**Visit note: university field-robotics group**

The group studies how walking machines cross broken ground. They need a six-legged walking robot prototype for their own experiments: one machine, one a year at most. Students will assemble and mend it with hand tools.

What it must do:

- Walk at 0.4 m/s or more on a flat floor, forwards and backwards, and turn on the spot.
- Climb a 140 mm block laid across its path.
- Keep every pair of legs on the ground when the ground is uneven.
- Survive a 70 N landing on any one foot, also while turning.
- Carry nothing. There is no payload, and no electronics aboard.

What it must fit:

- It travels in their case, 650 x 450 mm inside, and weighs at most 3.5 kg without its cable, so that one person can lift it over the test course.
- Their bench controller stays. It gives 7.2 V on six reversible channels, each limited to 3 A. A channel trips when its mean over 2 s passes 1.5 A.
- The tether is theirs too: three flat ribbons of four cores, 0.3 mm² each. A student must not be able to plug a motor in reversed.

They will try other feet later. Whatever carries the feet must come off with spanners, and a replacement up to 40 mm thick at its mounting must fit in the same place.

It runs indoors, on flooring, blocks and dry gravel. It will never be washed or left in the rain.

Money is tight. They have about 900 euros for bought parts, material and outside work, without the controller and their own hours. They would rather have something plain that they can alter next month than something refined.

The designer's answer:

**Six channels, six motors**

The controller has six reversible channels, and that settles the legs. A jointed leg needs two or three motors, so six of them need at least twelve. I give each leg position one motor that turns endlessly, and let the leg be a wheel without a rim: spokes with feet.

A plain round wheel of 105 mm radius loses, because the top of a 140 mm block lies above its axle. With three spokes and two feet down, the third foot stands 79 + 105 = 184 mm above the floor. Four spokes would roll more smoothly, but leave only 105 mm between neighbouring toes for the block's edge, against 151 mm with three. Two spokes would drop the axle to about 31 mm and leave only 8 mm under the belly.

With a 62 mm foot, one turn carries the robot 3 x (62 + 151) = 639 mm. At 0.4 m/s that is 38 rpm. A stock 37 mm planetary gearmotor of 216:1, with its motor at 9,700 rpm, gives 45 rpm.

For torque I take the full 3.5 kg and put half of it, 17 N, on one axle at the worst lever of 109 mm. That is 1.9 N m, or 0.94 N m for each of two motors. The motor gives 6.3 mN m per ampere above 0.4 A idle, and 65% passes the gears, so this takes about 1.5 A, right at the trip level, but only for a moment. One foot alone would need 1.9 N m, against a peak of 2 N m at 2.7 A.

**Overlapping feet**

The feet sweep a radius of 109.5 mm. In one plane the axles would need more than 219 mm between them, and the robot would be over 657 mm long, too long for the case. So I set the axles 170 mm apart and run the middle wheels further out. The end feet are centred 100 mm from the spine, the middle feet 144 mm. That leaves 23 mm between the end shoes and the middle spokes, and 20 mm between their screw heads.

The offset comes from three things. The middle motors sit 10.5 mm further out, and two M12 nuts space each middle hub from its axle's head. The spokes lie outside the middle hubs but inside the end hubs, where their roots surround the axle's head with 4.6 mm to spare and keep the end feet close to their bearings.

**A spine that folds**

As a wheel turns, its axle rises and falls between 79 and 109 mm, and nothing keeps the wheels in step. A rigid frame would lift one pair clear. I use three plates and two passive hinges across the spine. With the middle plate level, a flat floor asks up to 15 degrees of each hinge; they have 33 degrees each way.

Free hinges have a fault: the two middle motors push back on their own plate with up to 4 N m and would throw it from stop to stop. So each hinge tongue rocks on a polyurethane cushion in a well under the pin. I estimate 0.4 N m from each cushion at 12 degrees and 1 N m at 22, so the motors' rated 1.6 N m still tilts the plate somewhere between those angles.

Behind the cushions stand flat metal stops, sized for a 12 N m knock. If the push enters at the end axle, 8.8 N m is left at the link's outer leaf screws. There the 25 x 4 mm bar has 20.2 mm left beside its holes, and sees 163 MPa against about 275 MPa yield for 6061-T6.

**Holding motors and wheels cheaply**

Milled motor mounts would fit better, but twelve stock 38 mm pipe saddles cost far less, and the budget decides. Stock saddles vary in height, so each gets rubber tape of 0.8, 1, 1.2 or 1.5 mm, whichever leaves its feet 0.1 to 0.35 mm off the plate before the screws are drawn. Rubber would let a motor creep round, so a 3 mm peg in the gearhead, which is ordered with a reamed hole for it, enters a hole in the plate and takes torque and side pull.

Each wheel hangs on its gearhead alone. An outboard bearing would need a frame reaching right round the feet. The gearhead's two 688 bearings sit 10 mm apart. A 70 N landing on a middle foot, 58 mm beyond the outer one, with 0.7 friction dragging it fore and aft, gives 85 x 68 / 10 = 580 N against 710 N static, and about 100 MPa in the 8 mm shaft at the outer bearing.

The axles are turned from free-cutting hexagon bar. The head is reamed for the gearhead's shaft, bedded in retaining compound and cross-pinned with a 3 mm spring pin, good for 25 N m. The hub is pinched between washers by an M12 nut, and a loose 2.5 mm pin in the axle's slot and the hub's notches carries the reversing torque. The axles are 103 mm long, which leaves thread for the thicker trial wheels.

**Made once, by simple means**

For one machine nothing earns a mould. The plates and hubs are laser-cut aluminium sheet. Holes that are finer than the sheet is thick, or must fit a peg closely, are drilled. The links are sawn bar; the hinge leaves and brackets are milled, because their pin holes and stops must agree. The spokes are 9 mm plywood strips and the shoes routed 12 mm pine, with foam soles. Milled aluminium legs would outlast them, but dry running allows wood, and a student can make another in an hour, plus the epoxy's curing. Two M2 screws clamp each wooden lap while epoxy carries the load, at most an estimated 0.9 MPa at the drive's peak.

**Wires, assembly, repair**

Each motor has a capacitor across its tags and two leads ending in 4 mm bullet connectors. The red lead ends in a pin and the black one in a socket, so it cannot be plugged in reversed on its own cores. The ribbons leave slack for the hinges, and a clip near the rear plate's centre line takes the tether's pull. The loops must be dressed inboard of the spokes.

The spine goes together first. Then come the gearmotors with their axles, the saddles, the wheels, and last the wiring. A wheel comes off with its outer nut, which is drawn to 10 N m with low-strength threadlocker, renewed each time. The axle's head must be held with a spanner meanwhile, or the gears take that torque.

**Check against the brief**

- Speed: not shown under load. 639 mm x 0.75 turns a second = 0.48 m/s either way, but 0.4 m/s needs 8,100 rpm of the motor at walking current, after the tether's voltage drop. That is to be worked out before release.
- Turning on the spot: the sides run in opposite directions; grip is to be tested.
- 140 mm block: the reach is there, the climb is to be tested. I estimate that a bad knock at full speed can pass 12 N m and reach the 16 N m or so where the spine begins to yield. That knock must be worked out before release, and the hinge leaves, brackets, links and middle plate thickened to bear it, which isn't drawn yet. Until then high blocks are to be taken slowly.
- Feet on uneven ground: partly missed. The hinges keep every axle down on a flat floor, but they do not twist, so a pair that is out of step can stand on one foot. Rough ground is to be tested. Before release, each end plate must be made free to roll on the spine until both feet stand, without its shoes touching the middle spokes.
- 70 N landing: met in the bearings when a middle foot drags fore and aft. Missed when a foot scrubs sideways: (70 x 34.5 + 49 x 105) / 10 = 756 N on an end wheel, and 990 N on a middle one with its 68 mm lever, over the 710 N rating. Turns should be slow. A landing on a slanted leg can also send 70 N x 75 mm = 5.3 N m back into gears that drive with 2 N m, and up to 85 N x 109 mm = 9.3 N m if the foot drags as well; that is to be tested, as are the saddles. The outer saddles' feet stay elastic to 120 N each, and miss too: a middle foot that scrubs sideways asks (70 N x 122 mm + 49 N x 86.5 mm) / (2 x 40 mm) = 160 N of them, and the 9.3 N m can add 9.3 N m / 60 mm = 155 N to the 107 N of a straight landing. It also puts 0.9 MPa x 9.3 / 2 = 4.2 MPa on the glue at a middle spoke's root, which is more than plywood usually bears in rolling shear. Before release the middle spokes must get larger laps on larger hubs, and all legs are to be tested at 9.3 N m, and given larger laps if they split. Before release, the gearheads must be changed for ones with gears rated for that 9.3 N m shock, and with output bearings rated for 1,200 N static at the same 10 mm spacing, a fifth over the 990 N because the friction is a guess. They may be larger and dearer, and larger ones need other saddles. The six outer saddles must in any case be 1.5 mm thick instead of 0.8, which bears about 120 N x (1.5 / 0.8)² = 420 N a foot. The model has none of these changes yet: it still shows the stock gearheads, thin saddles, small laps, and end plates that cannot roll on the spine.
- Case: met, 559 x 383 mm in 650 x 450 mm.
- Mass: met by estimate as drawn. I expect 2.7 kg, and a cautious sum of the pieces gives 3.1 kg. Six thicker saddles add 6 x 13 g = 0.08 kg. That leaves 0.3 kg for stronger gearheads, a thicker spine, larger hubs and laps, and end plates that roll, so the mass must be summed again with them.
- Controller and tether: 2.7 A at peak torque fits the 3 A limit, and 1.3 A at rated torque the 1.5 A mean. Long hard climbing may trip a channel, so the mean current on the 140 mm block must be worked out first.
- Reversed plugs: met on a motor's own cores, but missed between motors. One motor's leads still fit another motor's cores, and a left motor on a right one's turns backwards. The right motors must get bullets of another size, which aren't drawn yet.
- Removal with spanners: met on the middle wheels. On the end wheels it is to be tested, because their spokes leave only 3 mm of the head's hexagon clear, for a thin spanner.
- 40 mm mountings: met, with room for 48 mm on the middle axles and 70 mm on the end ones. Feet set further out load the bearings more and must land more softly.
- Hand tools: met with screwdriver, spanners, vice, hammer and soldering iron, except that drawing the end wheels' nuts needs the same thin spanner, which is to be tested.
- Dry use: served by bare wood and open motors, which would not stand rain. Gravel is to be tested: grit may enter the motors' vents or cut the foam soles, which would then need gauze and rubber.
- Cost: not costed. Stock gearmotors, pipe saddles, wood and flat sheet serve it, but the stronger gearheads may not. The whole machine must be priced against the 900 euros before anything is ordered.

design.py (build123d, millimetres) builds the pieces and their assembly, and ends with product, the parts list, where each made piece names the folder of its shop programs. Its other words: bodies: what moves as one, the first standing still; joins: how the copies of a body hold; joints: a tree, each at 0 in the pose drawn; stops: copies that meet at the end of a range; couples: gears, screws, belts and cables; rolls: how it runs on the floor; cables: drawn only; order: each copy with the way it comes from, and how far; show: about six seconds of the product at work; along: threaded on before the wire is fixed; wobbles: wheels off centre; bends: pressed aside as the other moves; yearly: how many are made in a year; spec: the ratings, loads, sizes and flows of such a product; drives: what moves each axis; balances: it walks, flies, swims or balances. Part 1 of 2:

FILE: design.py
"""Six-legged walking robot: three hinged plates, six gearmotors, six three-spoke leg wheels."""
import math
from collections import defaultdict

from build123d import *


# ---- Plates and spine; x runs along the axles, y along the spine, the front is at +y and the tether trails at -y
WHEELBASE = 170
DRIVE_D = 37
AXLE_HEIGHT = DRIVE_D / 2  # the gearmotors lie on the plates
PLATE_L, PLATE_CORNER = 142, 1
END_PLATE_T, MIDDLE_PLATE_T = 2, 3
PLATE_INNER, PLATE_OUTER = 45, 35  # axle to the edge that faces a link, and to the robot's end
SLOT_L, SLOT_W, SLOT_Y = 18, 5, 17.5  # two slots in the middle plate
LINK_L, LINK_W, LINK_T = 90, 25, 4
LINK_START = 13  # from the hinge pin
LINK_GAUGE = 10  # across each pair of screws
PLATE_ROWS = (34, 22, 10, -2)  # from the end axle; the last two rows are spare
LEAF_ROWS = (17, 32)  # from the hinge pin
LEAF_L, LEAF_T, LEAF_SHOULDER, LEAF_FILLET = 39, 6, 8, 2
TONGUE_W, TONGUE_PLAY = 14, 0.2
BRACKET_L, BRACKET_W, BRACKET_T, BRACKET_CORNER, BRACKET_BLEND = 30, 34, 3, 2, 5
BRACKET_ROWS, BRACKET_GAUGE = (10, 20), 26
BLOCK_W, FORK_L, FORK_CORNER = 18, 14, 2.2  # the raised block between the bracket's screws, and the slot in it for the tongue
LUG_L, LUG_EDGE = 7, 3
PIN_D, PIN_L, PIN_SEAT, PIN_BORE, PIN_LEAD = 3, 24, 2.99, 3.07, 0.3  # ISO 2338 dowel, greased
HINGE_Y = 51  # from the middle axle
ARM = WHEELBASE - HINGE_Y
# Each tongue rocks on a cushion that lies in a well under the pin. The two cushions take the middle motors' reaction and centre
# the middle plate, but let its weight bring it down to the floor: 0.4 N m at 12 degrees, 1 N m at 22, and 2 N m or more at the
# stop, where the cushion's edge is squeezed by 45% and bulges against the well.
CUSHION_W, CUSHION_L, CUSHION_T, CUSHION_CORNER, CUSHION_SQUEEZE = 13, 9, 8, 1.5, 0.2
CUSHION_ROOM, CRADLE_T, CRADLE_GAP = 0.5, 2.5, 0.2  # round the cushion, under it, and between its cradle and the plate's edge
# Behind the cushions stand two stops: folded up, the tongue's bevelled nose lies on the bracket's floor; folded down, the leaf lies
# on its sloping lip. They are sized for the knock of a 140 mm step; tongue, bracket, link and middle plate yield at 16 N m or more.
SPINE_KNOCK = 12  # N m
FLOOR_DROP, NOSE, LIP = 5.8, 11, 6.5  # from the pin: down to the floor, to the nose's tip, and to the lip's edge
LIP_START = LUG_L / 2
SWING = math.atan2(FLOOR_DROP, LIP_START) - math.asin(LEAF_T / 2 / math.hypot(FLOOR_DROP, LIP_START))
FOLD, SLOPE = math.degrees(SWING), math.tan(SWING)  # 33 degrees each way
BEVEL_START = (FLOOR_DROP - LEAF_T / 2 * math.cos(SWING)) / math.sin(SWING)
BRACKET_RISE, LINK_RISE = BRACKET_T + FLOOR_DROP, LINK_T + LEAF_T / 2  # the pin over the middle plate, and over the end plate
MIDDLE_DROP, END_DROP = AXLE_HEIGHT - BRACKET_RISE, AXLE_HEIGHT - LINK_RISE
WELL_DROP = LEAF_T / 2 - CUSHION_SQUEEZE + CUSHION_T
CRADLE_DROP, CRADLE_BACK = WELL_DROP + CRADLE_T, HINGE_Y - PLATE_INNER - CRADLE_GAP
METAL_HOLE, WOOD_HOLE = 2.4, 2.2  # clearance for M2

# ---- Pipe saddles, 38 mm, two holes. Their feet lie on the plate and stay elastic to 120 N each; a 70 N footfall of a middle
# wheel asks 107 N. Torque and side pull go through a peg, which stands out of the gearhead into a hole in the plate.
SADDLE_X = (34, 62)
SADDLE_W, SADDLE_T, SADDLE_SPAN, SADDLE_HOLES, SADDLE_HOLE = 18, 0.8, 70, 60, 5
SADDLE_BEND, SADDLE_CORNER, BEAD_W, BEAD_H = 1.5, 5, 5, 1.4
TAPE_W, TAPE_T, TAPE_SQUEEZE, GLUE = 15, 1, 0.2, 0.02  # a strip of rubber tape under each arch
# Stock saddles differ in height. Each is tried on its gearmotor, and gets the tape with which its feet stand 0.1 to 0.35 off the
# plate before the screws are drawn
TAPE_GAUGES = (0.8, TAPE_T, 1.2, 1.5)
SADDLE_R = DRIVE_D / 2 + TAPE_T - TAPE_SQUEEZE
PEG_L, PEG_Z, PEG_HOLE = 6, 8, 3.1  # ISO 2338 dowel, so far from the motor's face

# ---- Axles, M12 x 1.75, with a hexagon head on a round neck
AXLE_D, AXLE_PITCH, AXLE_L, AXLE_CHAMFER = 12, 1.75, 103, 1.2
HEAD_FLATS, HEAD_L, NECK_D, NECK_L, NECK_GAP, EDGE = 18, 14, 14, 4, 0.5, 0.5  # the head's length includes the neck
HEAD_FACE, HEAD_RIM = HEAD_FLATS / 2 - EDGE / 2, HEAD_FLATS / 2 + 2  # radii between which its corners are bevelled
HEAD_BEVEL = (HEAD_RIM - HEAD_FACE) * math.tan(math.radians(30))
RELIEF_D, RELIEF_W, SHANK_L = 9.6, 3, 5.5  # a relief where nuts run up to the head, else a plain shank
SHAFT_D, SHAFT_PLAY, SHAFT_L = 8, 0.02, 12  # the gearhead's 8 mm shaft with a cross hole
BORE_L, PILOT_D, PILOT_L = 12, 7.8, 12.5
HOLLOW_D, HOLLOW_L = 7, 70  # drilled on, for lightness
CENTRE_D, CENTRE_ANGLE = 3, 60  # for the tailstock
SPRING_PIN_D, SPRING_PIN_WALL, SPRING_PIN_Z = 3, 0.6, 8  # ISO 8752, through head and shaft; it shears at 25 N m
# A loose ISO 2338 dowel lies across the axle in two notches of the hub, shut in by the washers. Its slot in the axle is long
# enough for nuts and washers of any height within their standards.
DRIVE_PIN_D, DRIVE_PIN_L, KEYWAY_W, KEYWAY_L, NOTCH_W, NOTCH_L = 2.5, 16, 2.6, 4.2, 2.7, 17
DRILL_POINT = 118

# ---- Leg wheels; radii from the axle
LEGS = 3
WHEEL_R = 105
HUB_SIDE, HUB_T, HUB_CORNER, HUB_HOLE = 90, 3, 3, 12.2
SPOKE_T, SHOE_T, SHOE_CORNER = 9, 12, 1
SOLE_L, SOLE_T, SOLE_CORNER = 62, 5, 2
SHOE_R = WHEEL_R - SOLE_T
SHOE_SCREWS = (75, 85)
# The laps of spoke on hub and of shoe on spoke are sanded and glued with epoxy, and the screws clamp them. At the drive's peak
# the glue bears 0.9 MPa at a middle spoke's root, and 0.5 MPa at an end spoke's
# Nuts inside the hub; the spoke's ends and width; radius and gauge of the two screws at its root; the shoe's outline
END_LEG = dict(nuts=0, root=15, tip=97, width=25, screws=21, gauge=11, shoe=66, heel=60, heel_width=12, toe=7)
MIDDLE_LEG = dict(nuts=2, root=24, tip=92, width=20, screws=30, gauge=8, shoe=62, heel=68, heel_width=20, toe=5)

# ---- Gearmotors; z runs outward from the motor's front face
MOTOR_L, GEARHEAD_L, SNOUT_D, SNOUT_L = 33, 28, 22, 5  # the snout holds the outer bearing
END_MOTOR_X, MIDDLE_MOTOR_X = 44.5, 55  # front face from the spine's middle
CAN_T, MOTOR_SHAFT_D, BUSH_D, BUSH_L = 0.8, 3.17, 7, 3
BOSS_D, BOSS_L, MOTOR_HOLES, MOTOR_SCREW_L = 13, 2.5, 25, 6  # two M3 in the motor's face
TAIL_D, TAIL_L, TAG_Y, TAG_L, TAG_W, TAG_T = 10, 3.5, 12.5, 5, 4, 0.4
VENT_D, VENT_CIRCLE, VENTS = 4, 22, 4  # in the motor's tail
POLES, POLE_W, POLE_SHOE, POLE_GAP, CORE_HUB_D = 3, 4, 1.6, 3, 8
COIL_START, COIL_L = 4.5, 5  # along each pole
MAGNET_T, MAGNET_ARC, AIR_GAP = 4.5, 110, 0.4
STACK_FRONT, STACK_REAR, COIL_T = 8, 14, 2.5  # lamination stack from the can's two ends
COMMUTATOR_D, BRUSH_W, BRUSH_END, BRUSH_Z = 7.6, 3.5, 9, 6
MODULE, SUN, PLANET, RING, SHIFT, BACKLASH = 0.6, 9, 18, 45, 0.4, 0.08
SUN_RADII, PLANET_RADII, RING_RADII = (2.2, 3.45), (4.4, 5.75), (13, 14)  # where the teeth begin and end
STAGES = ((3.4, 2.6), (7.7, 2.6), (12, 4))  # start and width of each row of planets
CARRIER_D, CARRIER_T, PLANET_PIN, GAP = 22, 1.5, 3, 0.1
ADAPTER_T, THRUST_T, RING_D, RING_END = 3, 0.3, 30.6, 16.2
FOOTFALL = 70  # N
BEARING_D, BEARING_W, BEARING_Z = 16, 4, (19, 29)
BALL_D, BALLS, RACE_T = 2, 9, 1.2
TIE_CIRCLE, TIE_SEAT, TIE_L = 32, 20.5, 20  # four M2 close the gearhead
ORBIT = MODULE * (SUN + PLANET) / 2
STAGE_RATIO = 1 + RING / SUN
CAN_BORE = DRIVE_D / 2 - CAN_T

# ---- Fasteners and connectors
NUT_M2, NUT_M12 = (2, 4, 1.6), (12, 18, 10.8)  # ISO 4032: thread, across flats, height
FLAT_WASHER, SPRING_WASHER, SADDLE_WASHER = (20, 13, 2), (21.1, 12.2, 2.5), (8, 2.2, 0.8)  # ISO 7092, DIN 127, wide M2: outside, bore, height
LEAD_D, CORE_D, CORES, RIBBON_COUNT = 3, 1.3, 4, 3  # motor leads, and the cores of each ribbon
RIBBON_CLIP_W, RIBBON_CLIP_T, RIBBON_CLIP_X, RIBBON_PINCH = 5, 0.8, 8, 0.4
BULLET_D, BULLET_L, CUP_L = 4, 8, 5  # the pin of a 4 mm bullet connector, and how deep a wire goes in
LEAD_SLEEVE, CORE_SLEEVE = (5, 14), (5.5, 18)  # across and long: the clear half on a lead, the blue half on a core
CAPACITOR_D, CAPACITOR_T, CAPACITOR_AT, CAPACITOR_WIRE = 5, 2, (9, 0, -3), 0.5  # across each motor's tags

PHASE = {"rear left": -50.5, "rear right": -55, "middle left": 2.5, "middle right": -2.5, "front left": -71, "front right": -92}

UP = (Align.CENTER, Align.CENTER, Align.MIN)
DOWN = (Align.CENTER, Align.CENTER, Align.MAX)


def pairs(rows, gauge):
    """Two holes side by side in each row."""
    return [(side * gauge / 2, y) for y in rows for side in (-1, 1)]


SADDLE_POINTS = [(side * x, way * SADDLE_HOLES / 2) for side in (-1, 1) for x in SADDLE_X for way in (-1, 1)]
CLIP_POINT = (-RIBBON_CLIP_X, SADDLE_HOLES / 2)
END_PLATE_HOLES = SADDLE_POINTS + pairs([-y for y in PLATE_ROWS], LINK_GAUGE) + [CLIP_POINT]
END_PEGS, MIDDLE_PEGS = [pairs([0], 2 * (face + PEG_Z)) for face in (END_MOTOR_X, MIDDLE_MOTOR_X)]
MIDDLE_PLATE_HOLES = SADDLE_POINTS + pairs([way * (HINGE_Y - y) for way in (-1, 1) for y in BRACKET_ROWS], BRACKET_GAUGE)
LEAF_HOLES = pairs(LEAF_ROWS, LINK_GAUGE)
LINK_PLATE_HOLES = pairs([ARM - y for y in PLATE_ROWS[:2]], LINK_GAUGE)
BRACKET_HOLES = pairs([-y for y in BRACKET_ROWS], BRACKET_GAUGE)
SHOE_HOLES = [(r, 0) for r in SHOE_SCREWS]


def root_holes(leg):
    return [(leg["screws"], side * leg["gauge"] / 2) for side in (-1, 1)]


def hub_seat(leg):
    """From the neck's free face to the middle of the hub, which is set off by its nuts and a flat washer."""
    return HEAD_L + leg["nuts"] * NUT_M12[2] + FLAT_WASHER[2] + HUB_T / 2


def thread_start(leg):
    return HEAD_L + (RELIEF_W if leg["nuts"] else SHANK_L)


def shoe_corners(leg):
    half = [(leg["heel"], leg["heel_width"] / 2), (SHOE_R - leg["toe"], leg["shoe"] / 2), (SHOE_R, leg["shoe"] / 2)]
    return [(r, -y) for r, y in half] + half[::-1]


# ======== Made pieces

def make_end_plate():
    with BuildPart() as plate:
        with BuildSketch():
            with Locations((0, (PLATE_OUTER - PLATE_INNER) / 2)):
                RectangleRounded(PLATE_L, PLATE_INNER + PLATE_OUTER, PLATE_CORNER)
            with Locations(END_PLATE_HOLES):
                Circle(METAL_HOLE / 2, mode=Mode.SUBTRACT)
        extrude(amount=END_PLATE_T)
        with Locations(END_PEGS):
            Hole(PEG_HOLE / 2)
    return plate.part


def make_middle_plate():
    with BuildPart() as plate:
        with BuildSketch():
            RectangleRounded(PLATE_L, 2 * PLATE_INNER, PLATE_CORNER)
            with Locations(MIDDLE_PLATE_HOLES):
                Circle(METAL_HOLE / 2, mode=Mode.SUBTRACT)
            with Locations((0, -SLOT_Y), (0, SLOT_Y)):
                RectangleRounded(SLOT_L, SLOT_W, PLATE_CORNER, mode=Mode.SUBTRACT)
        extrude(amount=MIDDLE_PLATE_T)
        with Locations(MIDDLE_PEGS):
            Hole(PEG_HOLE / 2)
    return plate.part


def make_spine_link():
    with BuildPart() as link:
        with BuildSketch():
            with Locations((0, LINK_START + LINK_L / 2)):
                Rectangle(LINK_W, LINK_L)
        extrude(amount=LINK_T)
        with Locations(LEAF_HOLES + LINK_PLATE_HOLES):
            Hole(METAL_HOLE / 2)
    return link.part


def make_hinge_leaf():
    """The pin's axis is x."""
    with BuildPart() as leaf:
        with BuildSketch() as outline:
            with Locations((0, (LEAF_SHOULDER + LEAF_L) / 2)):
                Rectangle(LINK_W, LEAF_L - LEAF_SHOULDER)
            with Locations((0, (LEAF_SHOULDER - NOSE) / 2)):
                Rectangle(TONGUE_W, LEAF_SHOULDER + NOSE)
            fillet([v for v in outline.vertices() if abs(v.X) < LINK_W / 2 - 1 and v.Y > 0], LEAF_FILLET)
        extrude(amount=LEAF_T / 2, both=True)
        with BuildSketch(Plane.YZ):
            Polygon((-NOSE, -LEAF_T / 2), (-BEVEL_START, -LEAF_T / 2), (-NOSE, (NOSE - BEVEL_START) * SLOPE - LEAF_T / 2), align=None)
        extrude(amount=TONGUE_W / 2, both=True, mode=Mode.SUBTRACT)
        with Locations(LEAF_HOLES):
            Hole(METAL_HOLE / 2)
        with Locations(Plane.YZ.offset(TONGUE_W / 2), Plane.ZY.offset(TONGUE_W / 2)):
            CounterSinkHole(PIN_BORE / 2, PIN_BORE / 2 + PIN_LEAD, TONGUE_W / 2, 90)
    return leaf.part


def make_hinge_bracket():
    """The pin's axis is x. The flange lies on the middle plate; the cushion's cradle hangs beyond the plate's edge."""
    half = [(BRACKET_W / 2, -BRACKET_L), (BRACKET_W / 2, -CRADLE_BACK), (LINK_W / 2, (BRACKET_W - LINK_W) / 2 - CRADLE_BACK), (LINK_W / 2, LIP)]
    with BuildPart() as bracket:
        with BuildSketch(Plane.XY.offset(-CRADLE_DROP)) as outline:
            Polygon(*half, *[(-x, y) for x, y in half[::-1]], align=None)
            heel, shoulder, _, toe = outline.vertices().group_by(Axis.Y)
            fillet(heel + shoulder + toe, BRACKET_CORNER)
            fillet(outline.vertices().filter_by_position(Axis.Y, -CRADLE_BACK / 2, 0), BRACKET_BLEND)
            with Locations(BRACKET_HOLES):
                Circle(METAL_HOLE / 2, mode=Mode.SUBTRACT)
        extrude(amount=CRADLE_DROP - FLOOR_DROP)
        with BuildSketch(Plane.XY.offset(-FLOOR_DROP)) as fork:
            Rectangle(LINK_W, LUG_L)
            Rectangle(BLOCK_W, BRACKET_L, align=(Align.CENTER, Align.MAX))
            fillet([v for v in fork.vertices().group_by(Axis.Y)[1] if abs(v.X) < LINK_W / 2 - 1], FORK_CORNER)
            RectangleRounded(TONGUE_W + TONGUE_PLAY, 2 * FORK_L, FORK_CORNER, mode=Mode.SUBTRACT)
        extrude(amount=FLOOR_DROP + LUG_L / 2)
        with BuildSketch(Plane.YZ):
            with Locations((-LUG_L / 2, 0)):
                Rectangle(BRACKET_L, LUG_L, align=(Align.MAX, Align.MIN))
            with Locations((-CRADLE_BACK, -BRACKET_RISE)):
                Rectangle(BRACKET_L, CRADLE_DROP, align=(Align.MAX, Align.MAX))
            Polygon((LIP_START, -FLOOR_DROP), (LIP, -FLOOR_DROP - (LIP - LIP_START) * SLOPE), (LIP, -FLOOR_DROP), align=None)
        extrude(amount=BRACKET_W, both=True, mode=Mode.SUBTRACT)
        fillet(bracket.edges().filter_by(Axis.X).group_by(Axis.Z)[-1], LUG_EDGE)
        with BuildSketch(Plane.XY.offset(-WELL_DROP)):
            RectangleRounded(CUSHION_W + 2 * CUSHION_ROOM, CUSHION_L + 2 * CUSHION_ROOM, FORK_CORNER)
        extrude(amount=WELL_DROP, mode=Mode.SUBTRACT)
        with Locations(Plane.YZ.offset(LINK_W / 2), Plane.ZY.offset(LINK_W / 2)):
            CounterSinkHole(PIN_SEAT / 2, PIN_SEAT / 2 + PIN_LEAD, LINK_W / 2, 90)
    return bracket.part


def make_hinge_cushion():
    with BuildPart() as cushion:
        with BuildSketch():
            RectangleRounded(CUSHION_W, CUSHION_L, CUSHION_CORNER)
        extrude(amount=CUSHION_T)
    return cushion.part


def axle(leg):
    """Along z from the neck's free face. Both pins lie along x."""
    point = 1 / math.tan(math.radians(DRILL_POINT / 2))
    centre = CENTRE_D / 2 / math.tan(math.radians(CENTRE_ANGLE / 2))
    rod, neck, bore, pilot, hollow = AXLE_D / 2, NECK_D / 2, SHAFT_D / 2, PILOT_D / 2, HOLLOW_D / 2
    with BuildPart() as part:
        with BuildSketch(Plane.XZ):
            Polygon((bore + EDGE, 0), (neck - EDGE, 0), (neck, EDGE), (neck, NECK_L), (HEAD_FACE, NECK_L), (HEAD_RIM, NECK_L + HEAD_BEVEL),
                    (HEAD_RIM, HEAD_L - HEAD_BEVEL), (HEAD_FACE, HEAD_L), (rod, HEAD_L), (rod, AXLE_L - AXLE_CHAMFER), (rod - AXLE_CHAMFER, AXLE_L),
                    (CENTRE_D / 2, AXLE_L), (0, AXLE_L - centre), (0, HOLLOW_L + hollow * point), (hollow, HOLLOW_L),
                    (hollow, PILOT_L + (pilot - hollow) * point), (pilot, PILOT_L), (pilot, BORE_L), (bore, BORE_L), (bore, EDGE), align=None)
        revolve(axis=Axis.Z)
        with BuildSketch():
            RegularPolygon(HEAD_FLATS / 2, 6, major_radius=False, rotation=30)
        extrude(amount=AXLE_L, mode=Mode.INTERSECT)
        if leg["nuts"]:
            tube(HEAD_FLATS, RELIEF_D, HEAD_L, HEAD_L + RELIEF_W, Mode.SUBTRACT)
        with BuildSketch(Plane.YZ):
            with Locations((0, SPRING_PIN_Z)):
                Circle(SPRING_PIN_D / 2)
            with Locations((0, hub_seat(leg))):
                SlotOverall(KEYWAY_L, KEYWAY_W, rotation=90)
        extrude(amount=HEAD_FLATS, both=True, mode=Mode.SUBTRACT)
    return part.part


def make_end_axle():
    return axle(END_LEG)


def make_middle_axle():
    return axle(MIDDLE_LEG)


def hub(leg):
    with BuildPart() as plate:
        with BuildSketch() as outline:
            RegularPolygon(HUB_SIDE / math.sqrt(3), LEGS)
            fillet(outline.vertices(), HUB_CORNER)
            Circle(HUB_HOLE / 2, mode=Mode.SUBTRACT)
            Rectangle(NOTCH_L, NOTCH_W, mode=Mode.SUBTRACT)
        extrude(amount=HUB_T)
        with PolarLocations(0, LEGS), Locations(root_holes(leg)):
            Hole(WOOD_HOLE / 2)
    return plate.part


def make_end_hub():
    return hub(END_LEG)


def make_middle_hub():
    return hub(MIDDLE_LEG)


def spoke(leg):
    """Spokes and shoes lie along +x, with the wheel's axis at the origin."""
    with BuildPart() as strip:
        with BuildSketch():
            with Locations(((leg["root"] + leg["tip"]) / 2, 0)):
                Rectangle(leg["tip"] - leg["root"], leg["width"])
        extrude(amount=SPOKE_T)
        with Locations(root_holes(leg) + SHOE_HOLES):
            Hole(WOOD_HOLE / 2)
    return strip.part


def make_end_spoke():
    return spoke(END_LEG)


def make_middle_spoke():
    return spoke(MIDDLE_LEG)


def shoe(leg):
    with BuildPart() as block:
        with BuildSketch() as outline:
            Polygon(*shoe_corners(leg), align=None)
            fillet(outline.vertices(), SHOE_CORNER)
        extrude(amount=SHOE_T)
        with Locations(SHOE_HOLES):
            Hole(WOOD_HOLE / 2)
    return block.part


def make_end_shoe():
    return shoe(END_LEG)


def make_middle_shoe():
    return shoe(MIDDLE_LEG)


def make_sole():
    with BuildPart() as pad:
        with BuildSketch():
            RectangleRounded(SHOE_T, SOLE_L, SOLE_CORNER)
        extrude(amount=SOLE_T)
    return pad.part


# ======== Bought: the gearmotor, part by part

def involute(teeth, shift, root, tip, thinning, start=0):
    """The outline of a 20 degree spur gear, with a tooth at the start angle."""
    pressure = math.radians(20)
    base = MODULE * teeth / 2 * math.cos(pressure)
    foot = max(root, base)

    def flank(r, tooth, side):
        roll = math.acos(min(base / r, 1))
        half = (math.pi / 2 + 2 * shift * math.tan(pressure) - thinning / MODULE) / teeth + math.tan(pressure) - pressure - math.tan(roll) + roll
        angle = math.radians(start + 360 * tooth / teeth) + side * half
        return r * math.cos(angle), r * math.sin(angle)

    with BuildSketch(mode=Mode.PRIVATE) as outline:
        with BuildLine():
            for k in range(teeth):
                for side in (-1, 1):
                    ThreePointArc(*[flank(r, k, side) for r in (foot, (2 * foot + tip) / 3, tip)])
                    if root < foot:
                        Line(flank(root, k, side), flank(foot, k, side))
                Line(flank(tip, k, -1), flank(tip, k, 1))
                Line(flank(root, k, 1), flank(root, k + 1, -1))
        make_face()
    return outline.sketch


SUN_TEETH = involute(SUN, SHIFT, *SUN_RADII, BACKLASH / 2, 180 / SUN)
PLANET_TEETH = involute(PLANET, -SHIFT, *PLANET_RADII, BACKLASH / 2)
RING_TEETH = involute(RING, -SHIFT, *RING_RADII, -BACKLASH / 2)


def tube(outer, inner, start, end, mode=Mode.ADD):
    """Adds a ring between two diameters and two heights to the part in work, or cuts it away."""
    with BuildSketch(Plane.XY.offset(start), mode=Mode.PRIVATE) as ring:
        Circle(outer / 2)
        if inner:
            Circle(inner / 2, mode=Mode.SUBTRACT)
    extrude(ring.sketch, amount=end - start, mode=mode)


def make_short_motor_can():
    with BuildPart() as can:
        tube(DRIVE_D, 0, -MOTOR_L, 0)
        fillet(can.edges().sort_by(Axis.Z)[-1], CAN_T)
        tube(2 * CAN_BORE, 0, -MOTOR_L, -CAN_T, Mode.SUBTRACT)
        tube(BOSS_D, 0, 0, BOSS_L)
        with GridLocations(MOTOR_HOLES, 0, 2, 1):
            Cylinder(2.3, 2.5, align=DOWN)
            Hole(1.5)
        Hole(BUSH_D / 2)
    return can.part


def make_short_magnet():
    with BuildPart() as arc:
        with BuildSketch(Plane.XZ):
            with Locations((CAN_BORE - MAGNET_T / 2, (STACK_REAR - STACK_FRONT - MOTOR_L) / 2)):
                Rectangle(MAGNET_T, MOTOR_L - STACK_FRONT - STACK_REAR + COIL_T)
        revolve(axis=Axis.Z, revolution_arc=MAGNET_ARC)
    return arc.part


def make_short_armature():
    """Three-pole lamination stack on its shaft."""
    rim = CAN_BORE - MAGNET_T - AIR_GAP
    with BuildPart() as core:
        with BuildSketch(Plane.XY.offset(STACK_REAR - MOTOR_L)):
            Circle(rim)
            Circle(rim - POLE_SHOE, mode=Mode.SUBTRACT)
            with PolarLocations(rim, POLES, 180 / POLES):
                Rectangle(3 * POLE_SHOE, POLE_GAP, mode=Mode.SUBTRACT)
            with PolarLocations(rim / 2, POLES):
                Rectangle(rim - 1, POLE_W)
            Circle(CORE_HUB_D / 2)
        extrude(amount=MOTOR_L - STACK_FRONT - STACK_REAR)
        tube(MOTOR_SHAFT_D, 0, -MOTOR_L - TAIL_L, sum(STAGES[0]))
    return core.part


def make_short_winding():
    """Three coils and the commutator that they end on."""
    stack, rear = MOTOR_L - STACK_FRONT - STACK_REAR, STACK_REAR - MOTOR_L
    with BuildPart() as coils:
        for pole in range(POLES):
            with BuildSketch(Plane.YZ.rotated((0, 0, 360 / POLES * pole)).offset(COIL_START)):
                with Locations((0, rear + stack / 2)):
                    RectangleRounded(POLE_W + 2 * COIL_T, stack + 2 * COIL_T, COIL_T - 0.5)
                    Rectangle(POLE_W, stack, mode=Mode.SUBTRACT)
            extrude(amount=COIL_L)
        tube(12, MOTOR_SHAFT_D, rear - COIL_T - 1, rear - COIL_T + 0.5)
        tube(COMMUTATOR_D, MOTOR_SHAFT_D, GAP - MOTOR_L, rear - COIL_T - 1)
    return coils.part


def make_motor_bush():
    with BuildPart() as bush:
        tube(BUSH_D, MOTOR_SHAFT_D + 0.04, -BUSH_L, 0)
    return bush.part


def make_end_cap():
    """End cap, brush holder, brush and tag are drawn from the motor's tail."""
    with BuildPart() as cap:
        tube(2 * CAN_BORE, 0, 0, CAN_T)
        tube(TAIL_D, 0, -TAIL_L, 0)
        fillet(cap.edges().sort_by(Axis.Z)[0], 1)
        with GridLocations(0, 2 * TAG_Y, 1, 2):
            Box(TAG_W + 2, 3, 3 * CAN_T, mode=Mode.SUBTRACT)
        with PolarLocations(VENT_CIRCLE / 2, VENTS, 45):
            Hole(VENT_D / 2)
        tube(BUSH_D, 0, -BUSH_L, 0, Mode.SUBTRACT)
        tube(COMMUTATOR_D + 1, 0, 0, CAN_T, Mode.SUBTRACT)
        Hole(MOTOR_SHAFT_D / 2 + 0.4)
    return cap.part


def make_brush_holder():
    floor = BRUSH_Z - BRUSH_W / 2
    with BuildPart() as holder:
        tube(2 * CAN_BORE, 2 * CAN_BORE - 3, CAN_T, floor)
        with PolarLocations(0, 2, 90):
            with Locations((CAN_BORE / 2 + 2, 0, CAN_T)):
                Box(CAN_BORE - 6, TAG_W + 2, floor - CAN_T - 1, align=UP)
            with Locations((BRUSH_END - 2.5, 0, CAN_T)):
                Box(3, TAG_W + 2, BRUSH_Z + BRUSH_W / 2, align=UP)
            with Locations((TAG_Y, 0, -1)):
                Box(3, TAG_W + 2, floor + 1, align=UP)
                Box(TAG_T, TAG_W, floor + 1, align=UP, mode=Mode.SUBTRACT)
        with Locations((0, 0, BRUSH_Z)):
            Box(BRUSH_W, 2 * BRUSH_END, BRUSH_W, mode=Mode.SUBTRACT)
    return holder.part


def make_brush():
    with BuildPart() as brush:
        with Locations((0, BRUSH_END / 2, BRUSH_Z)):
            Box(BRUSH_W, BRUSH_END, BRUSH_W)
        Hole(COMMUTATOR_D / 2)
    return brush.part


def make_motor_tag():
    """Solder tag, folded over inside the motor to press the brush."""
    top, inner, outer = BRUSH_Z + BRUSH_W, TAG_Y - TAG_T / 2, TAG_Y + TAG_T / 2
    with BuildPart() as tag:
        with BuildSketch(Plane.YZ):
            Polygon((inner, -TAG_L), (outer, -TAG_L), (outer, top), (BRUSH_END, top), (BRUSH_END, BRUSH_Z - 1), (BRUSH_END + TAG_T, BRUSH_Z - 1),
                    (BRUSH_END + TAG_T, top - TAG_T), (inner, top - TAG_T), align=None)
        extrude(amount=TAG_W / 2, both=True)
    return tag.part


def make_pinion():
    with BuildPart() as pinion:
        extrude(SUN_TEETH, amount=STAGES[0][1])
        Hole(MOTOR_SHAFT_D / 2)
    return pinion.part


def make_motor_adapter():
    with BuildPart() as adapter:
        tube(DRIVE_D, BOSS_D, 0, ADAPTER_T)
        with Locations((0, 0, ADAPTER_T)):
            with GridLocations(MOTOR_HOLES, 0, 2, 1):
                CounterSinkHole(1.6, 3.4, counter_sink_angle=90)
            with PolarLocations(TIE_CIRCLE / 2, 4, 45):
                Hole(1)
    return adapter.part


def make_thrust_washer():
    with BuildPart() as washer:
        tube(TIE_CIRCLE - 2.5, 8, 0, THRUST_T)
    return washer.part


def make_ring_gear():
    """The four screws that close the gearhead lie in its notches and stop it from turning."""
    with BuildPart() as ring:
        tube(RING_D, 0, ADAPTER_T + THRUST_T, RING_END)
        extrude(RING_TEETH, amount=RING_END, mode=Mode.SUBTRACT)
        with PolarLocations(TIE_CIRCLE / 2, 4, 45):
            Hole(1.05)
    return ring.part


def planet(width):
    with BuildPart() as gear:
        extrude(PLANET_TEETH, amount=width)
        Hole(PLANET_PIN / 2 + 0.03)
    return gear.part


def make_first_planet():
    return planet(STAGES[0][1])


def make_second_planet():
    return planet(STAGES[1][1])


def make_output_planet():
    return planet(STAGES[2][1])


def spider(start, width, thickness):
    """Adds a three-cornered plate, with pins for one row of planets, to the part in work."""
    with BuildSketch(Plane.XY.offset(start + width + GAP), mode=Mode.PRIVATE) as plate:
        RegularPolygon(ORBIT, 3)
        offset(amount=CARRIER_D / 2 - ORBIT)
    extrude(plate.sketch, amount=thickness)
    with Locations((0, 0, start)), PolarLocations(ORBIT, 3):
        Cylinder(PLANET_PIN / 2, width + GAP, align=UP)


def carrier(stage):
    """Floats between two stages: pins for this stage's planets, and the next stage's sun."""
    (start, width), (next_start, next_width) = STAGES[stage:stage + 2]
    with BuildPart() as part:
        spider(start, width, CARRIER_T)
        extrude(Pos(Z=next_start - GAP) * SUN_TEETH, amount=next_width + GAP)
    return part.part


def make_first_carrier():
    return carrier(0)


def make_second_carrier():
    return carrier(1)


def make_output_shaft():
    start, width = STAGES[2]
    front = GEARHEAD_L + SNOUT_L
    with BuildPart() as shaft:
        spider(start, width, BEARING_Z[0] - 0.5 - start - width - GAP)
        tube(SHAFT_D + 1.6, 0, BEARING_Z[0] - 0.5, BEARING_Z[0])
        tube(SHAFT_D, 0, BEARING_Z[0], front)
        tube(SHAFT_D - SHAFT_PLAY, 0, front, front + SHAFT_L)
        chamfer(shaft.edges().sort_by(Axis.Z)[-1], EDGE)
        with BuildSketch(Plane.YZ):
            with Locations((0, front + NECK_GAP + SPRING_PIN_Z)):
                Circle(SPRING_PIN_D / 2)
        extrude(amount=SHAFT_D, both=True, mode=Mode.SUBTRACT)
    return shaft.part


def make_gearhead_housing():
    """Ordered with a reamed hole for the peg, toward -x."""
    with BuildPart() as housing:
        tube(DRIVE_D, 0, ADAPTER_T, GEARHEAD_L)
        chamfer(housing.edges().sort_by(Axis.Z)[-1], 0.3)
        tube(SNOUT_D, 0, GEARHEAD_L, GEARHEAD_L + SNOUT_L)
        chamfer(housing.edges().sort_by(Axis.Z)[-1], EDGE)
        tube(RING_D, 0, ADAPTER_T, RING_END, Mode.SUBTRACT)
        tube(CARRIER_D + 4, 0, RING_END, BEARING_Z[0], Mode.SUBTRACT)
        tube(CARRIER_D + 4, BEARING_D + 4, BEARING_Z[0], GEARHEAD_L - 2.5, Mode.SUBTRACT)
        for z in BEARING_Z:
            tube(BEARING_D, 0, z, z + BEARING_W, Mode.SUBTRACT)
        Hole(BEARING_D / 2 - 0.8)
        with Locations((0, 0, GEARHEAD_L)), PolarLocations(TIE_CIRCLE / 2, 4, 45):
            CounterBoreHole(1.05, 2.1, GEARHEAD_L - TIE_SEAT)
        with BuildSketch(Plane.YZ):
            with Locations((0, PEG_Z)):
                Circle(PIN_SEAT / 2)
        extrude(amount=-DRIVE_D, mode=Mode.SUBTRACT)
    return housing.part


def make_bearing_outer_ring():
    # The balls are drawn as part of this ring
    with BuildPart() as ring:
        tube(BEARING_D, BEARING_D - 2 * RACE_T, 0, BEARING_W)
        with Locations((0, 0, BEARING_W / 2)), PolarLocations((BEARING_D + SHAFT_D) / 4, BALLS):
            Sphere(BALL_D / 2)
    return ring.part


def make_bearing_inner_ring():
    with BuildPart() as ring:
        tube(SHAFT_D + 2 * RACE_T, SHAFT_D, 0, BEARING_W)
        with Locations((0, 0, BEARING_W / 2)):
            Torus((BEARING_D + SHAFT_D) / 4, BALL_D / 2 + 0.03, mode=Mode.SUBTRACT)
    return ring.part


def make_motor_screw():
    with BuildPart() as screw:
        Cone(1.5, 3.35, 1.85, align=DOWN)
        Cylinder(1.5, MOTOR_SCREW_L, align=DOWN)
        with BuildSketch():
            RegularPolygon(1, 6, major_radius=False)
        extrude(amount=-1.3, mode=Mode.SUBTRACT)
    return screw.part


# ======== Bought: saddles, fasteners, connectors

def make_saddle():
    """About the pipe's axis, x. A bead stiffens the arch."""
    inner, outer = SADDLE_R, SADDLE_R + SADDLE_T
    foot = SADDLE_T - AXLE_HEIGHT
    bead_r = (BEAD_W ** 2 / 4 + BEAD_H ** 2) / (2 * BEAD_H)
    with BuildPart() as saddle:
        with BuildSketch(Plane.YZ) as strip:
            Circle(outer)
            Rectangle(2 * outer, -foot, align=(Align.CENTER, Align.MAX))
            with Locations((0, foot)):
                Rectangle(SADDLE_SPAN, SADDLE_T, align=(Align.CENTER, Align.MAX))
            Circle(inner, mode=Mode.SUBTRACT)
            Rectangle(2 * inner, DRIVE_D, align=(Align.CENTER, Align.MAX), mode=Mode.SUBTRACT)
            heels = [v for v in strip.vertices() if v.Y < -1 and abs(v.X) < outer + 1]
            fillet([v for v in heels if abs(v.X) > inner + SADDLE_T / 2], SADDLE_BEND)
            fillet([v for v in strip.vertices() if v.Y < foot and abs(v.X) < outer], SADDLE_BEND + SADDLE_T)
        extrude(amount=SADDLE_W / 2, both=True)
        for radius, face, mode in ((bead_r, outer, Mode.ADD), (bead_r - SADDLE_T, inner, Mode.SUBTRACT)):
            with BuildSketch() as bead:
                with Locations((0, outer + BEAD_H - bead_r)):
                    Circle(radius)
                split(bisect_by=Plane.XZ.offset(-face), keep=Keep.BOTTOM)
            revolve(bead.sketch, Axis.X, 180, mode=mode)
            for way in (0, 180):
                extrude(Rot(Z=way) * bead.sketch, amount=-foot - (mode == Mode.SUBTRACT) * SADDLE_BEND * 2, dir=(0, 0, -1), mode=mode)
        with BuildSketch():
            RectangleRounded(SADDLE_W, SADDLE_SPAN, SADDLE_CORNER)
            with GridLocations(0, SADDLE_HOLES, 1, 2):
                Circle(SADDLE_HOLE / 2, mode=Mode.SUBTRACT)
        extrude(amount=DRIVE_D, both=True, mode=Mode.INTERSECT)
    return saddle.part


def make_tape():
    """Over the gearmotor's upper half, about x, at its free thickness."""
    with BuildPart() as tape:
        with BuildSketch():
            with Locations((0, DRIVE_D / 2 + GLUE)):
                Rectangle(TAPE_W, TAPE_T - GLUE, align=(Align.CENTER, Align.MIN))
        revolve(axis=Axis.X, revolution_arc=180)
    return tape.part


def make_ribbon_clip():
    """P-clip on its screw's axis; the ribbons run along y, one on another."""
    wide, high = CORES * CORE_D, RIBBON_COUNT * CORE_D - RIBBON_PINCH
    with BuildPart() as clip:
        with BuildSketch(Plane.XZ):
            with Locations((-RIBBON_CLIP_W / 2, 0)):
                Rectangle(RIBBON_CLIP_X + RIBBON_CLIP_W / 2, 2 * RIBBON_CLIP_T, align=(Align.MIN, Align.MIN))
            with Locations((RIBBON_CLIP_X, RIBBON_CLIP_T + high / 2)):
                RectangleRounded(wide + 2 * RIBBON_CLIP_T, high + 2 * RIBBON_CLIP_T, CORE_D / 2 + RIBBON_CLIP_T)
                RectangleRounded(wide, high, CORE_D / 2, mode=Mode.SUBTRACT)
        extrude(amount=RIBBON_CLIP_W / 2, both=True)
        Hole(METAL_HOLE / 2)
    return clip.part


def make_screw(length):
    """ISO 7045 M2."""
    with BuildPart() as screw:
        with BuildSketch(Plane.XZ):
            with BuildLine():
                Polyline((1.2, 1.6), (0, 1.6), (0, -length), (0.75, -length), (1, 0.25 - length), (1, 0), (2, 0), (2, 0.7))
                RadiusArc((2, 0.7), (1.2, 1.6), -1.5)
            make_face()
        revolve(axis=Axis.Z)
        with BuildSketch(Plane.XY.offset(1.6)):
            Rectangle(2.1, 0.5)
            Rectangle(0.5, 2.1)
        extrude(amount=-1, mode=Mode.SUBTRACT)
    return screw.part


def make_nut(thread, flats, height):
    corner = flats / math.sqrt(3)
    bevel = (corner - flats / 2) * 0.8
    with BuildPart() as nut:
        with BuildSketch(Plane.XZ):
            Polygon((thread / 2, 0), (flats / 2 - 0.02, 0), (corner + 0.02, bevel),
                    (corner + 0.02, height - bevel), (flats / 2 - 0.02, height), (thread / 2, height), align=None)
        revolve(axis=Axis.Z)
        with BuildSketch():
            RegularPolygon(corner, 6)
        extrude(amount=height, mode=Mode.INTERSECT)
    return nut.part


def make_washer(outside, bore, height):
    with BuildPart() as washer:
        tube(outside, bore, 0, height)
    return washer.part


def make_spring_washer():
    """DIN 127 M12, pressed flat."""
    outside, bore, height = SPRING_WASHER
    with BuildPart() as washer:
        tube(outside, bore, 0, height)
        with Locations((-AXLE_D, 0)):
            Box(2 * AXLE_D, 1, 3 * height, mode=Mode.SUBTRACT)
    return washer.part


def make_spring_pin():
    """As driven in, its slit nearly shut."""
    with BuildPart() as pin:
        tube(SPRING_PIN_D, SPRING_PIN_D - 2 * SPRING_PIN_WALL, 0, HEAD_FLATS)
        chamfer(pin.edges().filter_by(GeomType.CIRCLE).group_by(SortBy.RADIUS)[-1], SPRING_PIN_WALL / 2)
        Box(SPRING_PIN_D, 0.2, HEAD_FLATS, align=(Align.MIN, Align.CENTER, Align.MIN), mode=Mode.SUBTRACT)
    return pin.part


def make_dowel(diameter, length):
    with BuildPart() as pin:
        Cylinder(diameter / 2, length, align=UP)
        chamfer(pin.edges().filter_by(GeomType.CIRCLE), diameter / 10)
    return pin.part


def make_capacitor():
    """In its place on the motor's tail, with its wires on the two tags."""
    x, _, z = CAPACITOR_AT
    tag = TAG_Y - (TAG_T + CAPACITOR_WIRE) / 2
    with BuildPart() as capacitor:
        with Locations(CAPACITOR_AT):
            Cylinder(CAPACITOR_D / 2, CAPACITOR_T)
        fillet(capacitor.edges().filter_by(GeomType.CIRCLE), 0.4 * CAPACITOR_T)
        for side in (-1, 1):
            with BuildLine(Plane.XY.offset(z)) as wire:
                FilletPolyline((x, side), (x, side * tag), (-TAG_W / 2, side * tag), radius=4)
            with BuildSketch(Plane((x, side, z), z_dir=(0, 1, 0))):
                Circle(CAPACITOR_WIRE / 2)
            sweep(path=wire.line)
    return capacitor.part


def make_bullet(sleeve, wire, pin):
    """Half of a connector, along z from the face where it meets the other. The wire is soldered in a cup, and the sleeve shrunk on it."""
    diameter, length = sleeve
    with BuildPart() as bullet:
        tube(diameter, 0, 0, length)
        chamfer(bullet.edges().sort_by(Axis.Z)[-1], (diameter - wire) / 3)
        tube(wire, 0, length - CUP_L, length, Mode.SUBTRACT)
        if pin:
            tube(BULLET_D, 0, -BULLET_L, 0)
            fillet(bullet.edges().sort_by(Axis.Z)[0], 1.5)
        else:
            tube(BULLET_D, 0, 0, BULLET_L, Mode.SUBTRACT)
    return bullet.part


# ======== Where everything stands

def axle_height(phase):
    """Over the floor, with the lowest sole on it."""
    turns = [math.radians(phase + 360 / LEGS * k) for k in range(LEGS)]
    return max(SOLE_L / 2 * abs(math.sin(a)) - WHEEL_R * math.cos(a) for a in turns)


def stance(segment, turned=0):
    """An axle's height once its wheels have turned so far."""
    return max(axle_height(PHASE[f"{segment} {side}"] + turned) for side in SIDES)


def fold(end, turned=0):
    """How far an end stands up from a straight spine, with all three axles' feet on a flat floor."""
    pin = stance("middle", turned) - MIDDLE_DROP
    return math.degrees(math.asin((stance(end, turned) - pin) / math.hypot(ARM, END_DROP)) - math.atan2(END_DROP, ARM))


SIDES = {"left": -1, "right": 1}
SEGMENT = {"middle": Pos(Z=stance("middle"))}  # on each axle's middle, z off the plate, an end's +y away from the spine
HINGE, FOLDED = {}, {}
for end, turn in (("rear", 180), ("front", 0)):
    HINGE[end] = SEGMENT["middle"] * Rot(Z=turn) * Pos(0, HINGE_Y, -MIDDLE_DROP)
    FOLDED[end] = fold(end)
    SEGMENT[end] = HINGE[end] * Rot(X=FOLDED[end]) * Pos(0, ARM, END_DROP)

FLIP = Rot(X=180)
PLACES, BODIES = defaultdict(list), defaultdict(list, middle=[])
JOINS, JOINTS, STOPS, BENDS, COUPLES, DRIVES, ORDER = [], [], [], [], [], [], []
TAIL, SOLES = {}, {}


def stand(piece, body, *places):
    """Enters copies of a piece on a body, and gives their names."""
    names = [f"{piece}-{len(PLACES[piece]) + k + 1}" for k in range(len(places))]
    PLACES[piece] += places
    BODIES[body] += names
    return names


def way(place, axis=(0, 0, 1)):
    return list((place * Pos(axis)).position - place.position)


def step(names, place, travel, axis=(0, 0, 1)):
    return {"put": names, "from": way(place, axis), "travel": travel}


def hinge(name, on, place, axis=(0, 0, 1), **words):
    JOINTS.append({"name": name, "type": "hinge", "on": on, "moves": name, "at": list(place.position), "axis": way(place, axis), **words})


def bolt(body, face, points, grip, length, washers=False):
    """M2 screws with their heads on a face, whose z points out of the work, and nuts beyond the grip."""
    heads = [face * Pos(point) for point in points]
    steps = [step(stand(f"Screw M2x{length}", body, *heads), face, length + 2)]
    for piece in ["Saddle washer"] * washers + ["Nut M2"]:
        steps.append(step(stand(piece, body, *[head * Pos(Z=-grip) * FLIP for head in heads]), face * FLIP, length - grip + 2))
        grip += SADDLE_WASHER[2]
    return steps


def bolt_up(body, face, points, grip, length, washers=False):
    """The same from behind a face whose z points into the work."""
    return bolt(body, face * FLIP, [(x, -y) for x, y in points], grip, length, washers)


def build_gearmotor(wheel, segment, at, turned):
    """One gearmotor as its supplier delivers it, its shaft turned so far. Gives its can, housing, shaft and all of its parts."""
    tail, halves, forward = at * Pos(Z=-MOTOR_L), [Rot(Z=0), Rot(Z=180)], (0, 0, -way(at)[0])
    can, housing = stand("Short motor can", segment, at), stand("Gearhead housing", segment, at)
    tags = stand("Motor tag", segment, *[tail * half for half in halves])
    TAIL[wheel] = tail, tags
    parts = can + housing + tags
    for piece, places in {
        "Short magnet": [at * half * Rot(Z=90 - MAGNET_ARC / 2) for half in halves],
        "Motor bush": [at * Pos(Z=BOSS_L), tail],
        "End cap": [tail],
        "Brush holder": [tail],
        "Brush": [tail * half for half in halves],
        "Motor adapter": [at],
        "Motor screw": [at * half * Pos(MOTOR_HOLES / 2, 0, ADAPTER_T) for half in halves],
        "Thrust washer": [at * Pos(Z=ADAPTER_T)],
        "Ring gear": [at],
        "Gearhead screw": [at * Rot(Z=45 + 90 * k) * Pos(TIE_CIRCLE / 2, 0, TIE_SEAT) for k in range(4)],
        "Bearing outer ring": [at * Pos(Z=z) for z in BEARING_Z],
    }.items():
        parts += stand(piece, segment, *places)
    shaft = pins = stand("Output shaft", wheel, at * Rot(Z=turned))
    parts += pins + stand("Bearing inner ring", wheel, *[at * Pos(Z=z) for z in BEARING_Z])
    hinge(wheel, segment, at * Pos(Z=BEARING_Z[1]), forward)
    # From the wheel back to the motor: three planetary stages of 6:1 in one ring gear, 216:1.
    carrier_body, spin = wheel, -RING / PLANET
    for stage, planets, sun_piece in ((2, "Output planet", "Second carrier"), (1, "Second planet", "First carrier"), (0, "First planet", "Pinion")):
        start, width = STAGES[stage]
        for k, letter in enumerate("abc"):
            body, seat = f"{wheel} planet {stage + 1}{letter}", at * Rot(Z=turned + 120 * k) * Pos(ORBIT, 0, start) * Rot(Z=spin * turned)
            gear = stand(planets, body, seat)
            hinge(body, carrier_body, seat * Pos(Z=width / 2), forward)
            COUPLES.append({"follows": body, "drive": carrier_body, "ratio": spin, "between": gear + pins, "unit": True})
            parts += gear
        turned *= STAGE_RATIO
        sun_body = f"{wheel} {sun_piece.lower() if stage else 'rotor'}"
        sun = stand(sun_piece, sun_body, at * Rot(Z=turned) * Pos(Z=0 if stage else start))
        hinge(sun_body, segment, at * Pos(Z=start + width / 2 if stage else BOSS_L - BUSH_L / 2), forward)
        COUPLES.append({"follows": sun_body, "drive": carrier_body, "ratio": STAGE_RATIO, "between": sun + pins, "unit": True})
        parts += sun
        carrier_body, pins = sun_body, sun
    rotor = stand("Short armature", sun_body, at * Rot(Z=turned))
    parts += rotor + stand("Short winding", sun_body, at * Rot(Z=turned))
    # 7.2 V, 0.4 A idle, 6.3 mN m an ampere, 65% through the gears: 0.8 N m at 1.3 A, 2 N m at 2.7 A; 9,700 rpm gives 45 at the wheel.
    DRIVES.append({"joint": wheel, "by": can + rotor, "rated": 0.8, "peak": 2, "speed": 270})
    return can, housing, shaft, parts


def build_wheel(wheel, at, middle):
    """Hub, spokes, shoes and soles. The hub's inner face lies on the place."""
    kind, leg = ("Middle", MIDDLE_LEG) if middle else ("End", END_LEG)
    inner = HUB_T if middle else -SPOKE_T  # the middle wheels' spokes lie outside the hub, the others' inside
    legs = [at * Rot(Z=360 / LEGS * k) * Pos(Z=inner) for k in range(LEGS)]
    plate, spokes = stand(f"{kind} hub", wheel, at), stand(f"{kind} spoke", wheel, *legs)
    steps = [{"put": plate}, step(spokes, at, 20, (0, 0, 1 if middle else -1))]
    for place in legs:
        if middle:
            steps += bolt(wheel, place * Pos(Z=SPOKE_T), root_holes(leg), SPOKE_T + HUB_T, 16)
        else:
            steps += bolt_up(wheel, place, root_holes(leg), SPOKE_T + HUB_T, 20)
    shoes = stand(f"{kind} shoe", wheel, *[place * Pos(Z=SPOKE_T) for place in legs])
    steps.append(step(shoes, at, 20))
    SOLES[wheel] = []
    for place, strip, block in zip(legs, spokes, shoes):
        if middle:
            steps += bolt_up(wheel, place, SHOE_HOLES, SPOKE_T + SHOE_T, 30)
        else:
            steps += bolt(wheel, place * Pos(Z=SPOKE_T + SHOE_T), SHOE_HOLES, SPOKE_T + SHOE_T, 30)
        sole = stand("Sole", wheel, place * Pos(SHOE_R, 0, SPOKE_T + SHOE_T / 2) * Rot(Y=90))
        steps.append(step(sole, place, 10, (1, 0, 0)))
        JOINS.extend([[strip, *plate, "glue"], [block, strip, "glue"], [*sole, block, "glue"]])
        SOLES[wheel] += sole
    return {"group": f"{wheel} wheel", "steps": steps}


# The spine: middle plate, hinges, links, end plates
PLATE_T = {"rear": END_PLATE_T, "middle": MIDDLE_PLATE_T, "front": END_PLATE_T}
UNDERSIDE = {segment: Pos(Z=-AXLE_HEIGHT - thickness) for segment, thickness in PLATE_T.items()}
ORDER.append({"put": stand("Middle plate", "middle", SEGMENT["middle"] * UNDERSIDE["middle"])})
for end, fixed in HINGE.items():
    arm = fixed * Rot(X=FOLDED[end])
    bracket, leaf = stand("Hinge bracket", "middle", fixed), stand("Hinge leaf", end, arm)
    cushion = stand("Hinge cushion", "middle", fixed * Pos(Z=-WELL_DROP))
    pin = stand("Hinge pin", "middle", fixed * Rot(Y=90) * Pos(Z=-PIN_L / 2))
    JOINS += [[*pin, *bracket, "press"], [*cushion, *bracket, "glue"]]
    BENDS.append(cushion + leaf)
    limits = [-FOLD - FOLDED[end], FOLD - FOLDED[end]]
    # The ground folds the hinge against its cushion. A vice holds the leaf down on the cushion while the pin is pressed in.
    hinge(end, "middle", fixed, (1, 0, 0), range=limits, holds_by="load")
    STOPS += [{"joint": end, "at": limit, "between": leaf + bracket} for limit in limits]
    steps = [{"put": bracket}, step(cushion, fixed, 20), step(leaf, fixed, 15), step(pin, fixed, 35, (1, 0, 0))]
    ORDER += [{"group": f"{end} hinge", "steps": steps}, step([f"@{end} hinge"], fixed, 20)]
    ORDER += bolt_up("middle", fixed * Pos(Z=-BRACKET_RISE - MIDDLE_PLATE_T), BRACKET_HOLES, MIDDLE_PLATE_T + BRACKET_T, 16)
    ORDER.append(step(stand("Spine link", end, arm * Pos(Z=-LINK_RISE)), arm * FLIP, 20))
    ORDER += bolt_up(end, arm * Pos(Z=-LINK_RISE), LEAF_HOLES, LINK_T + LEAF_T, 16)
    ORDER.append(step(stand("End plate", end, SEGMENT[end] * UNDERSIDE[end]), arm * FLIP, 20))
    ORDER += bolt_up(end, arm * Pos(Z=-LINK_RISE - END_PLATE_T), LINK_PLATE_HOLES, END_PLATE_T + LINK_T, 12)

# The drives: gearmotor, peg and axle, two saddles, then the wheel. The axle is bedded on its shaft in retaining compound, and its
# head lies on an anvil while the spring pin is driven. A dab of grease keeps the drive pin in its slot until the hub is on.
# The M12 nuts are drawn to 10 N m, which flattens the spring washer. All nuts, the wheels' outer ones too, get threadlocker: a
# low-strength grade, which the hollow axles bear undoing, renewed whenever a wheel has been off
ZINC_SADDLES = ("rear left", "middle left", "middle right")  # their inner saddles
STACK_HEIGHTS = {"Nut M12": NUT_M12[2], "Flat washer": FLAT_WASHER[2], "wheel": HUB_T, "Spring washer": SPRING_WASHER[2]}
WHEEL_STEPS = []
for wheel, phase in PHASE.items():
    segment, side = wheel.split()
    middle, frame, outward = segment == "middle", SEGMENT[segment], (SIDES[side], 0, 0)
    line = Location(Plane(frame.position, x_dir=way(frame), z_dir=outward))
    _, lean, height = way(frame)
    turned = SIDES[side] * (math.degrees(math.atan2(lean, height)) - phase)
    spin = line * Rot(Z=turned)
    face = MIDDLE_MOTOR_X if middle else END_MOTOR_X
    can, housing, shaft, parts = build_gearmotor(wheel, segment, line * Pos(Z=face), turned)
    x = face + GEARHEAD_L + SNOUT_L + NECK_GAP
    rod = stand("Middle axle" if middle else "End axle", wheel, spin * Pos(Z=x))
    across, down = spin * Pos(-HEAD_FLATS / 2, 0, x + SPRING_PIN_Z) * Rot(Y=90), line * Pos(-RING_D / 2, 0, face + PEG_Z) * Rot(Y=-90)
    pin, peg = stand("Spring pin", wheel, across), stand("Gearhead peg", segment, down)
    JOINS += [[*peg, *housing, "press"], [*rod, *shaft, "glue"], [*pin, *rod, "press"], [*pin, *shaft, "press"]]
    ORDER += [{"group": f"{wheel} drive", "steps": [{"put": parts}, step(peg, down, 10), step(rod, line, 20), step(pin, across, 25)]},
              step([f"@{wheel} drive"], frame, 40)]
    for reach in SADDLE_X:
        place = Pos(X=SIDES[side] * reach) * frame
        tape = stand("Rubber tape", segment, place)
        saddle = stand("Zinc saddle" if reach == SADDLE_X[0] and wheel in ZINC_SADDLES else "Saddle", segment, place)
        JOINS += [[*tape, *(can if reach < face else housing), "glue"], [*saddle, *tape, "clamp"]]
        ORDER += [step(tape, frame, 25), step(saddle, frame, 45)]
        feet = [(0, -SADDLE_HOLES / 2), (0, SADDLE_HOLES / 2)]
        ORDER += bolt_up(segment, place * UNDERSIDE[segment], feet, PLATE_T[segment] + SADDLE_T, 16, washers=True)
    x += HEAD_L
    stack = ["Nut M12"] * (MIDDLE_LEG if middle else END_LEG)["nuts"] + ["Flat washer", "wheel", "Flat washer", "Spring washer", "Nut M12"]
    for k, piece in enumerate(stack):
        if piece == "wheel":
            across = spin * Pos(-DRIVE_PIN_L / 2, 0, x + HUB_T / 2) * Rot(Y=90)
            WHEEL_STEPS += [step(stand("Drive pin", wheel, across), across, 20), build_wheel(wheel, spin * Pos(Z=x), middle),
                            step([f"@{wheel} wheel"], line, AXLE_L)]
        else:
            WHEEL_STEPS.append(step(stand(piece, wheel, spin * Pos(Z=x) * Rot(Z=25 * k)), line, AXLE_L))
        x += STACK_HEIGHTS[piece]
ORDER += WHEEL_STEPS

# The harness: each motor's two leads, their bullet connectors, and a ribbon of four cores for each axle.
# Between tags and clip all of it hangs free, as slack for the hinges. Its ways are in the product's frame, each point
# tied to the nearest plate, but the tether's far end to the middle one, and the loops are dressed inboard of the spokes
LEADS = {  # for the red and the black lead: a point on its way, where its connector begins, and the way that this points
    "rear left": [((-13, -146, 139), (-17, -107, 136), (0, 1, 0)), ((-6, -157, 139), (-11, -110, 131), (0, 1, 0))],
    "rear right": [((-1, -162, 143), (-5, -106, 136), (0, 1, 0)), ((8, -144, 134), (-4, -111, 129), (0, 1, 0))],
    "middle left": [((-12, -24, 106), (-32, -37, 111), (-4, -1, 0)), ((-20, -14, 105), (-30, -29, 114), (-4, -1, 0))],
    "middle right": [((7, -15, 112), (-26, -21, 120), (-1, 0, 0)), ((8, 1, 108), (-24, -12, 117), (-1, 0, 0))],
    "front left": [((-2, 124, 136), (-24, 95, 141), (-1, 0, 0)), ((0, 142, 136), (-24, 102, 138), (-1, 0, 0))],
    "front right": [((11, 138, 138), (-14, 106, 147), (-5, 2, 1)), ((4, 128, 143), (-13, 98, 149), (-5, 2, 1))],
}
TETHER = [("rear", (-8, -220, 95)), ("middle", (-27, -249, 72)), ("middle", (-44, -274, 44)), ("middle", (-53, -294, 14)), ("middle", (-55, -324, 1))]
RIBBONS = {  # from the lowest in the clip to the highest: the way from the connectors to the clip, and on from there
    "middle": ([("middle", (-74, -23, 124)), ("middle", (-66, -37, 138)), ("middle", (-42, -54, 135)), ("rear", (-30, -92, 122)),
                ("rear", (-36, -116, 120)), ("rear", (-38, -140, 126))], TETHER),
    "front": ([("front", (-60, 85, 152)), ("front", (-62, 45, 157)), ("middle", (-76, 20, 164)), ("middle", (-80, -3, 154)),
               ("middle", (-55, -13, 147)), ("middle", (-20, -20, 147)), ("middle", (-11, -44, 154)), ("rear", (-18, -92, 153)),
               ("rear", (-31, -114, 146)), ("rear", (-38, -139, 136))], [(body, (x + 1, y - 1, z + 3)) for body, (x, y, z) in TETHER]),
    "rear": ([("rear", (-7, -65, 138)), ("rear", (1, -56, 148)), ("rear", (8, -72, 154)), ("rear", (5, -114, 153)), ("rear", (-20, -140, 149))],
             [("rear", (1, -221, 98)), ("rear", (-19, -237, 62)), ("rear", (-46, -255, 56)), ("rear", (-52, -276, 86)),
              ("rear", (-37, -267, 102)), ("rear", (-16, -260, 86)), ("middle", (-10, -272, 58)), ("middle", (-22, -292, 14)),
              ("middle", (-28, -324, 1))]),
}
RIBBON_FACE = Vector(1, -3, 3)  # the ribbons' flat side looks this way
CORE_COLOURS = ("white", "red", "yellow", "blue")

CLIP = SEGMENT["rear"] * Pos(*CLIP_POINT, -AXLE_HEIGHT)
ORDER.append(step(stand("Ribbon clip", "rear", CLIP), CLIP, 15))
ORDER += bolt_up("rear", SEGMENT["rear"] * UNDERSIDE["rear"], [CLIP_POINT], END_PLATE_T + 2 * RIBBON_CLIP_T, 12)


def cable(d, colour, start, between, end):
    """From one end to the other through points on their bodies. Each is body, point and direction; between the ends a direction may be None."""
    stations = [start, *between, end]
    legs = [(Vector(after[1]) - Vector(before[1])).normalized() for before, after in zip(stations, stations[1:])]
    through = [[body, list(point), list((legs[k - 1] + legs[k] if heading is None else heading).normalized())]
               for k, (body, point, heading) in enumerate(stations)]
    return {"d": d, "finish": f"{colour} plastic", "through": through}


def beside(ribbon, shift):
    """One core's way, so far beside the middle of its ribbon."""
    points = [Vector(point) for _, point in ribbon]
    for k, (body, _) in enumerate(ribbon):
        along = points[min(k + 1, len(points) - 1)] - points[max(k - 1, 0)]
        yield body, points[k] + along.cross(RIBBON_FACE).normalized() * shift, None


def through_clip(segment, shift):
    """One core's way over the rear left motor, down behind its tail and through the clip."""
    frame, layer = SEGMENT["rear"], (list(RIBBONS).index(segment) + 0.5) * CORE_D
    top, side = SADDLE_R + SADDLE_T + BEAD_H + layer, AXLE_HEIGHT + layer
    mouth, level = CLIP_POINT[1] - RIBBON_CLIP_W / 2, RIBBON_CLIP_T + layer - RIBBON_PINCH / 2 - AXLE_HEIGHT
    for (x, y, z), heading in (((26, 0, top), (-1, 2, 0)), ((16, 0.7 * top, 0.7 * top), (-1, 1, -2)), ((6, side, -2), (-1, -1, -4)),
                               ((0, mouth, level), (0, 1, 0)), ((0, PLATE_OUTER, level), (0, 1, 0))):
        yield "rear", (frame * Pos(x + shift, y, z)).position, Vector(way(frame, heading))


# A red lead ends in a pin and a black one in a socket, so that a motor cannot be plugged in reversed.
POLES_OF_A_MOTOR = (("red", "Bullet plug", "Bullet socket"), ("black", "Lead socket", "Core plug"))
CABLES = []
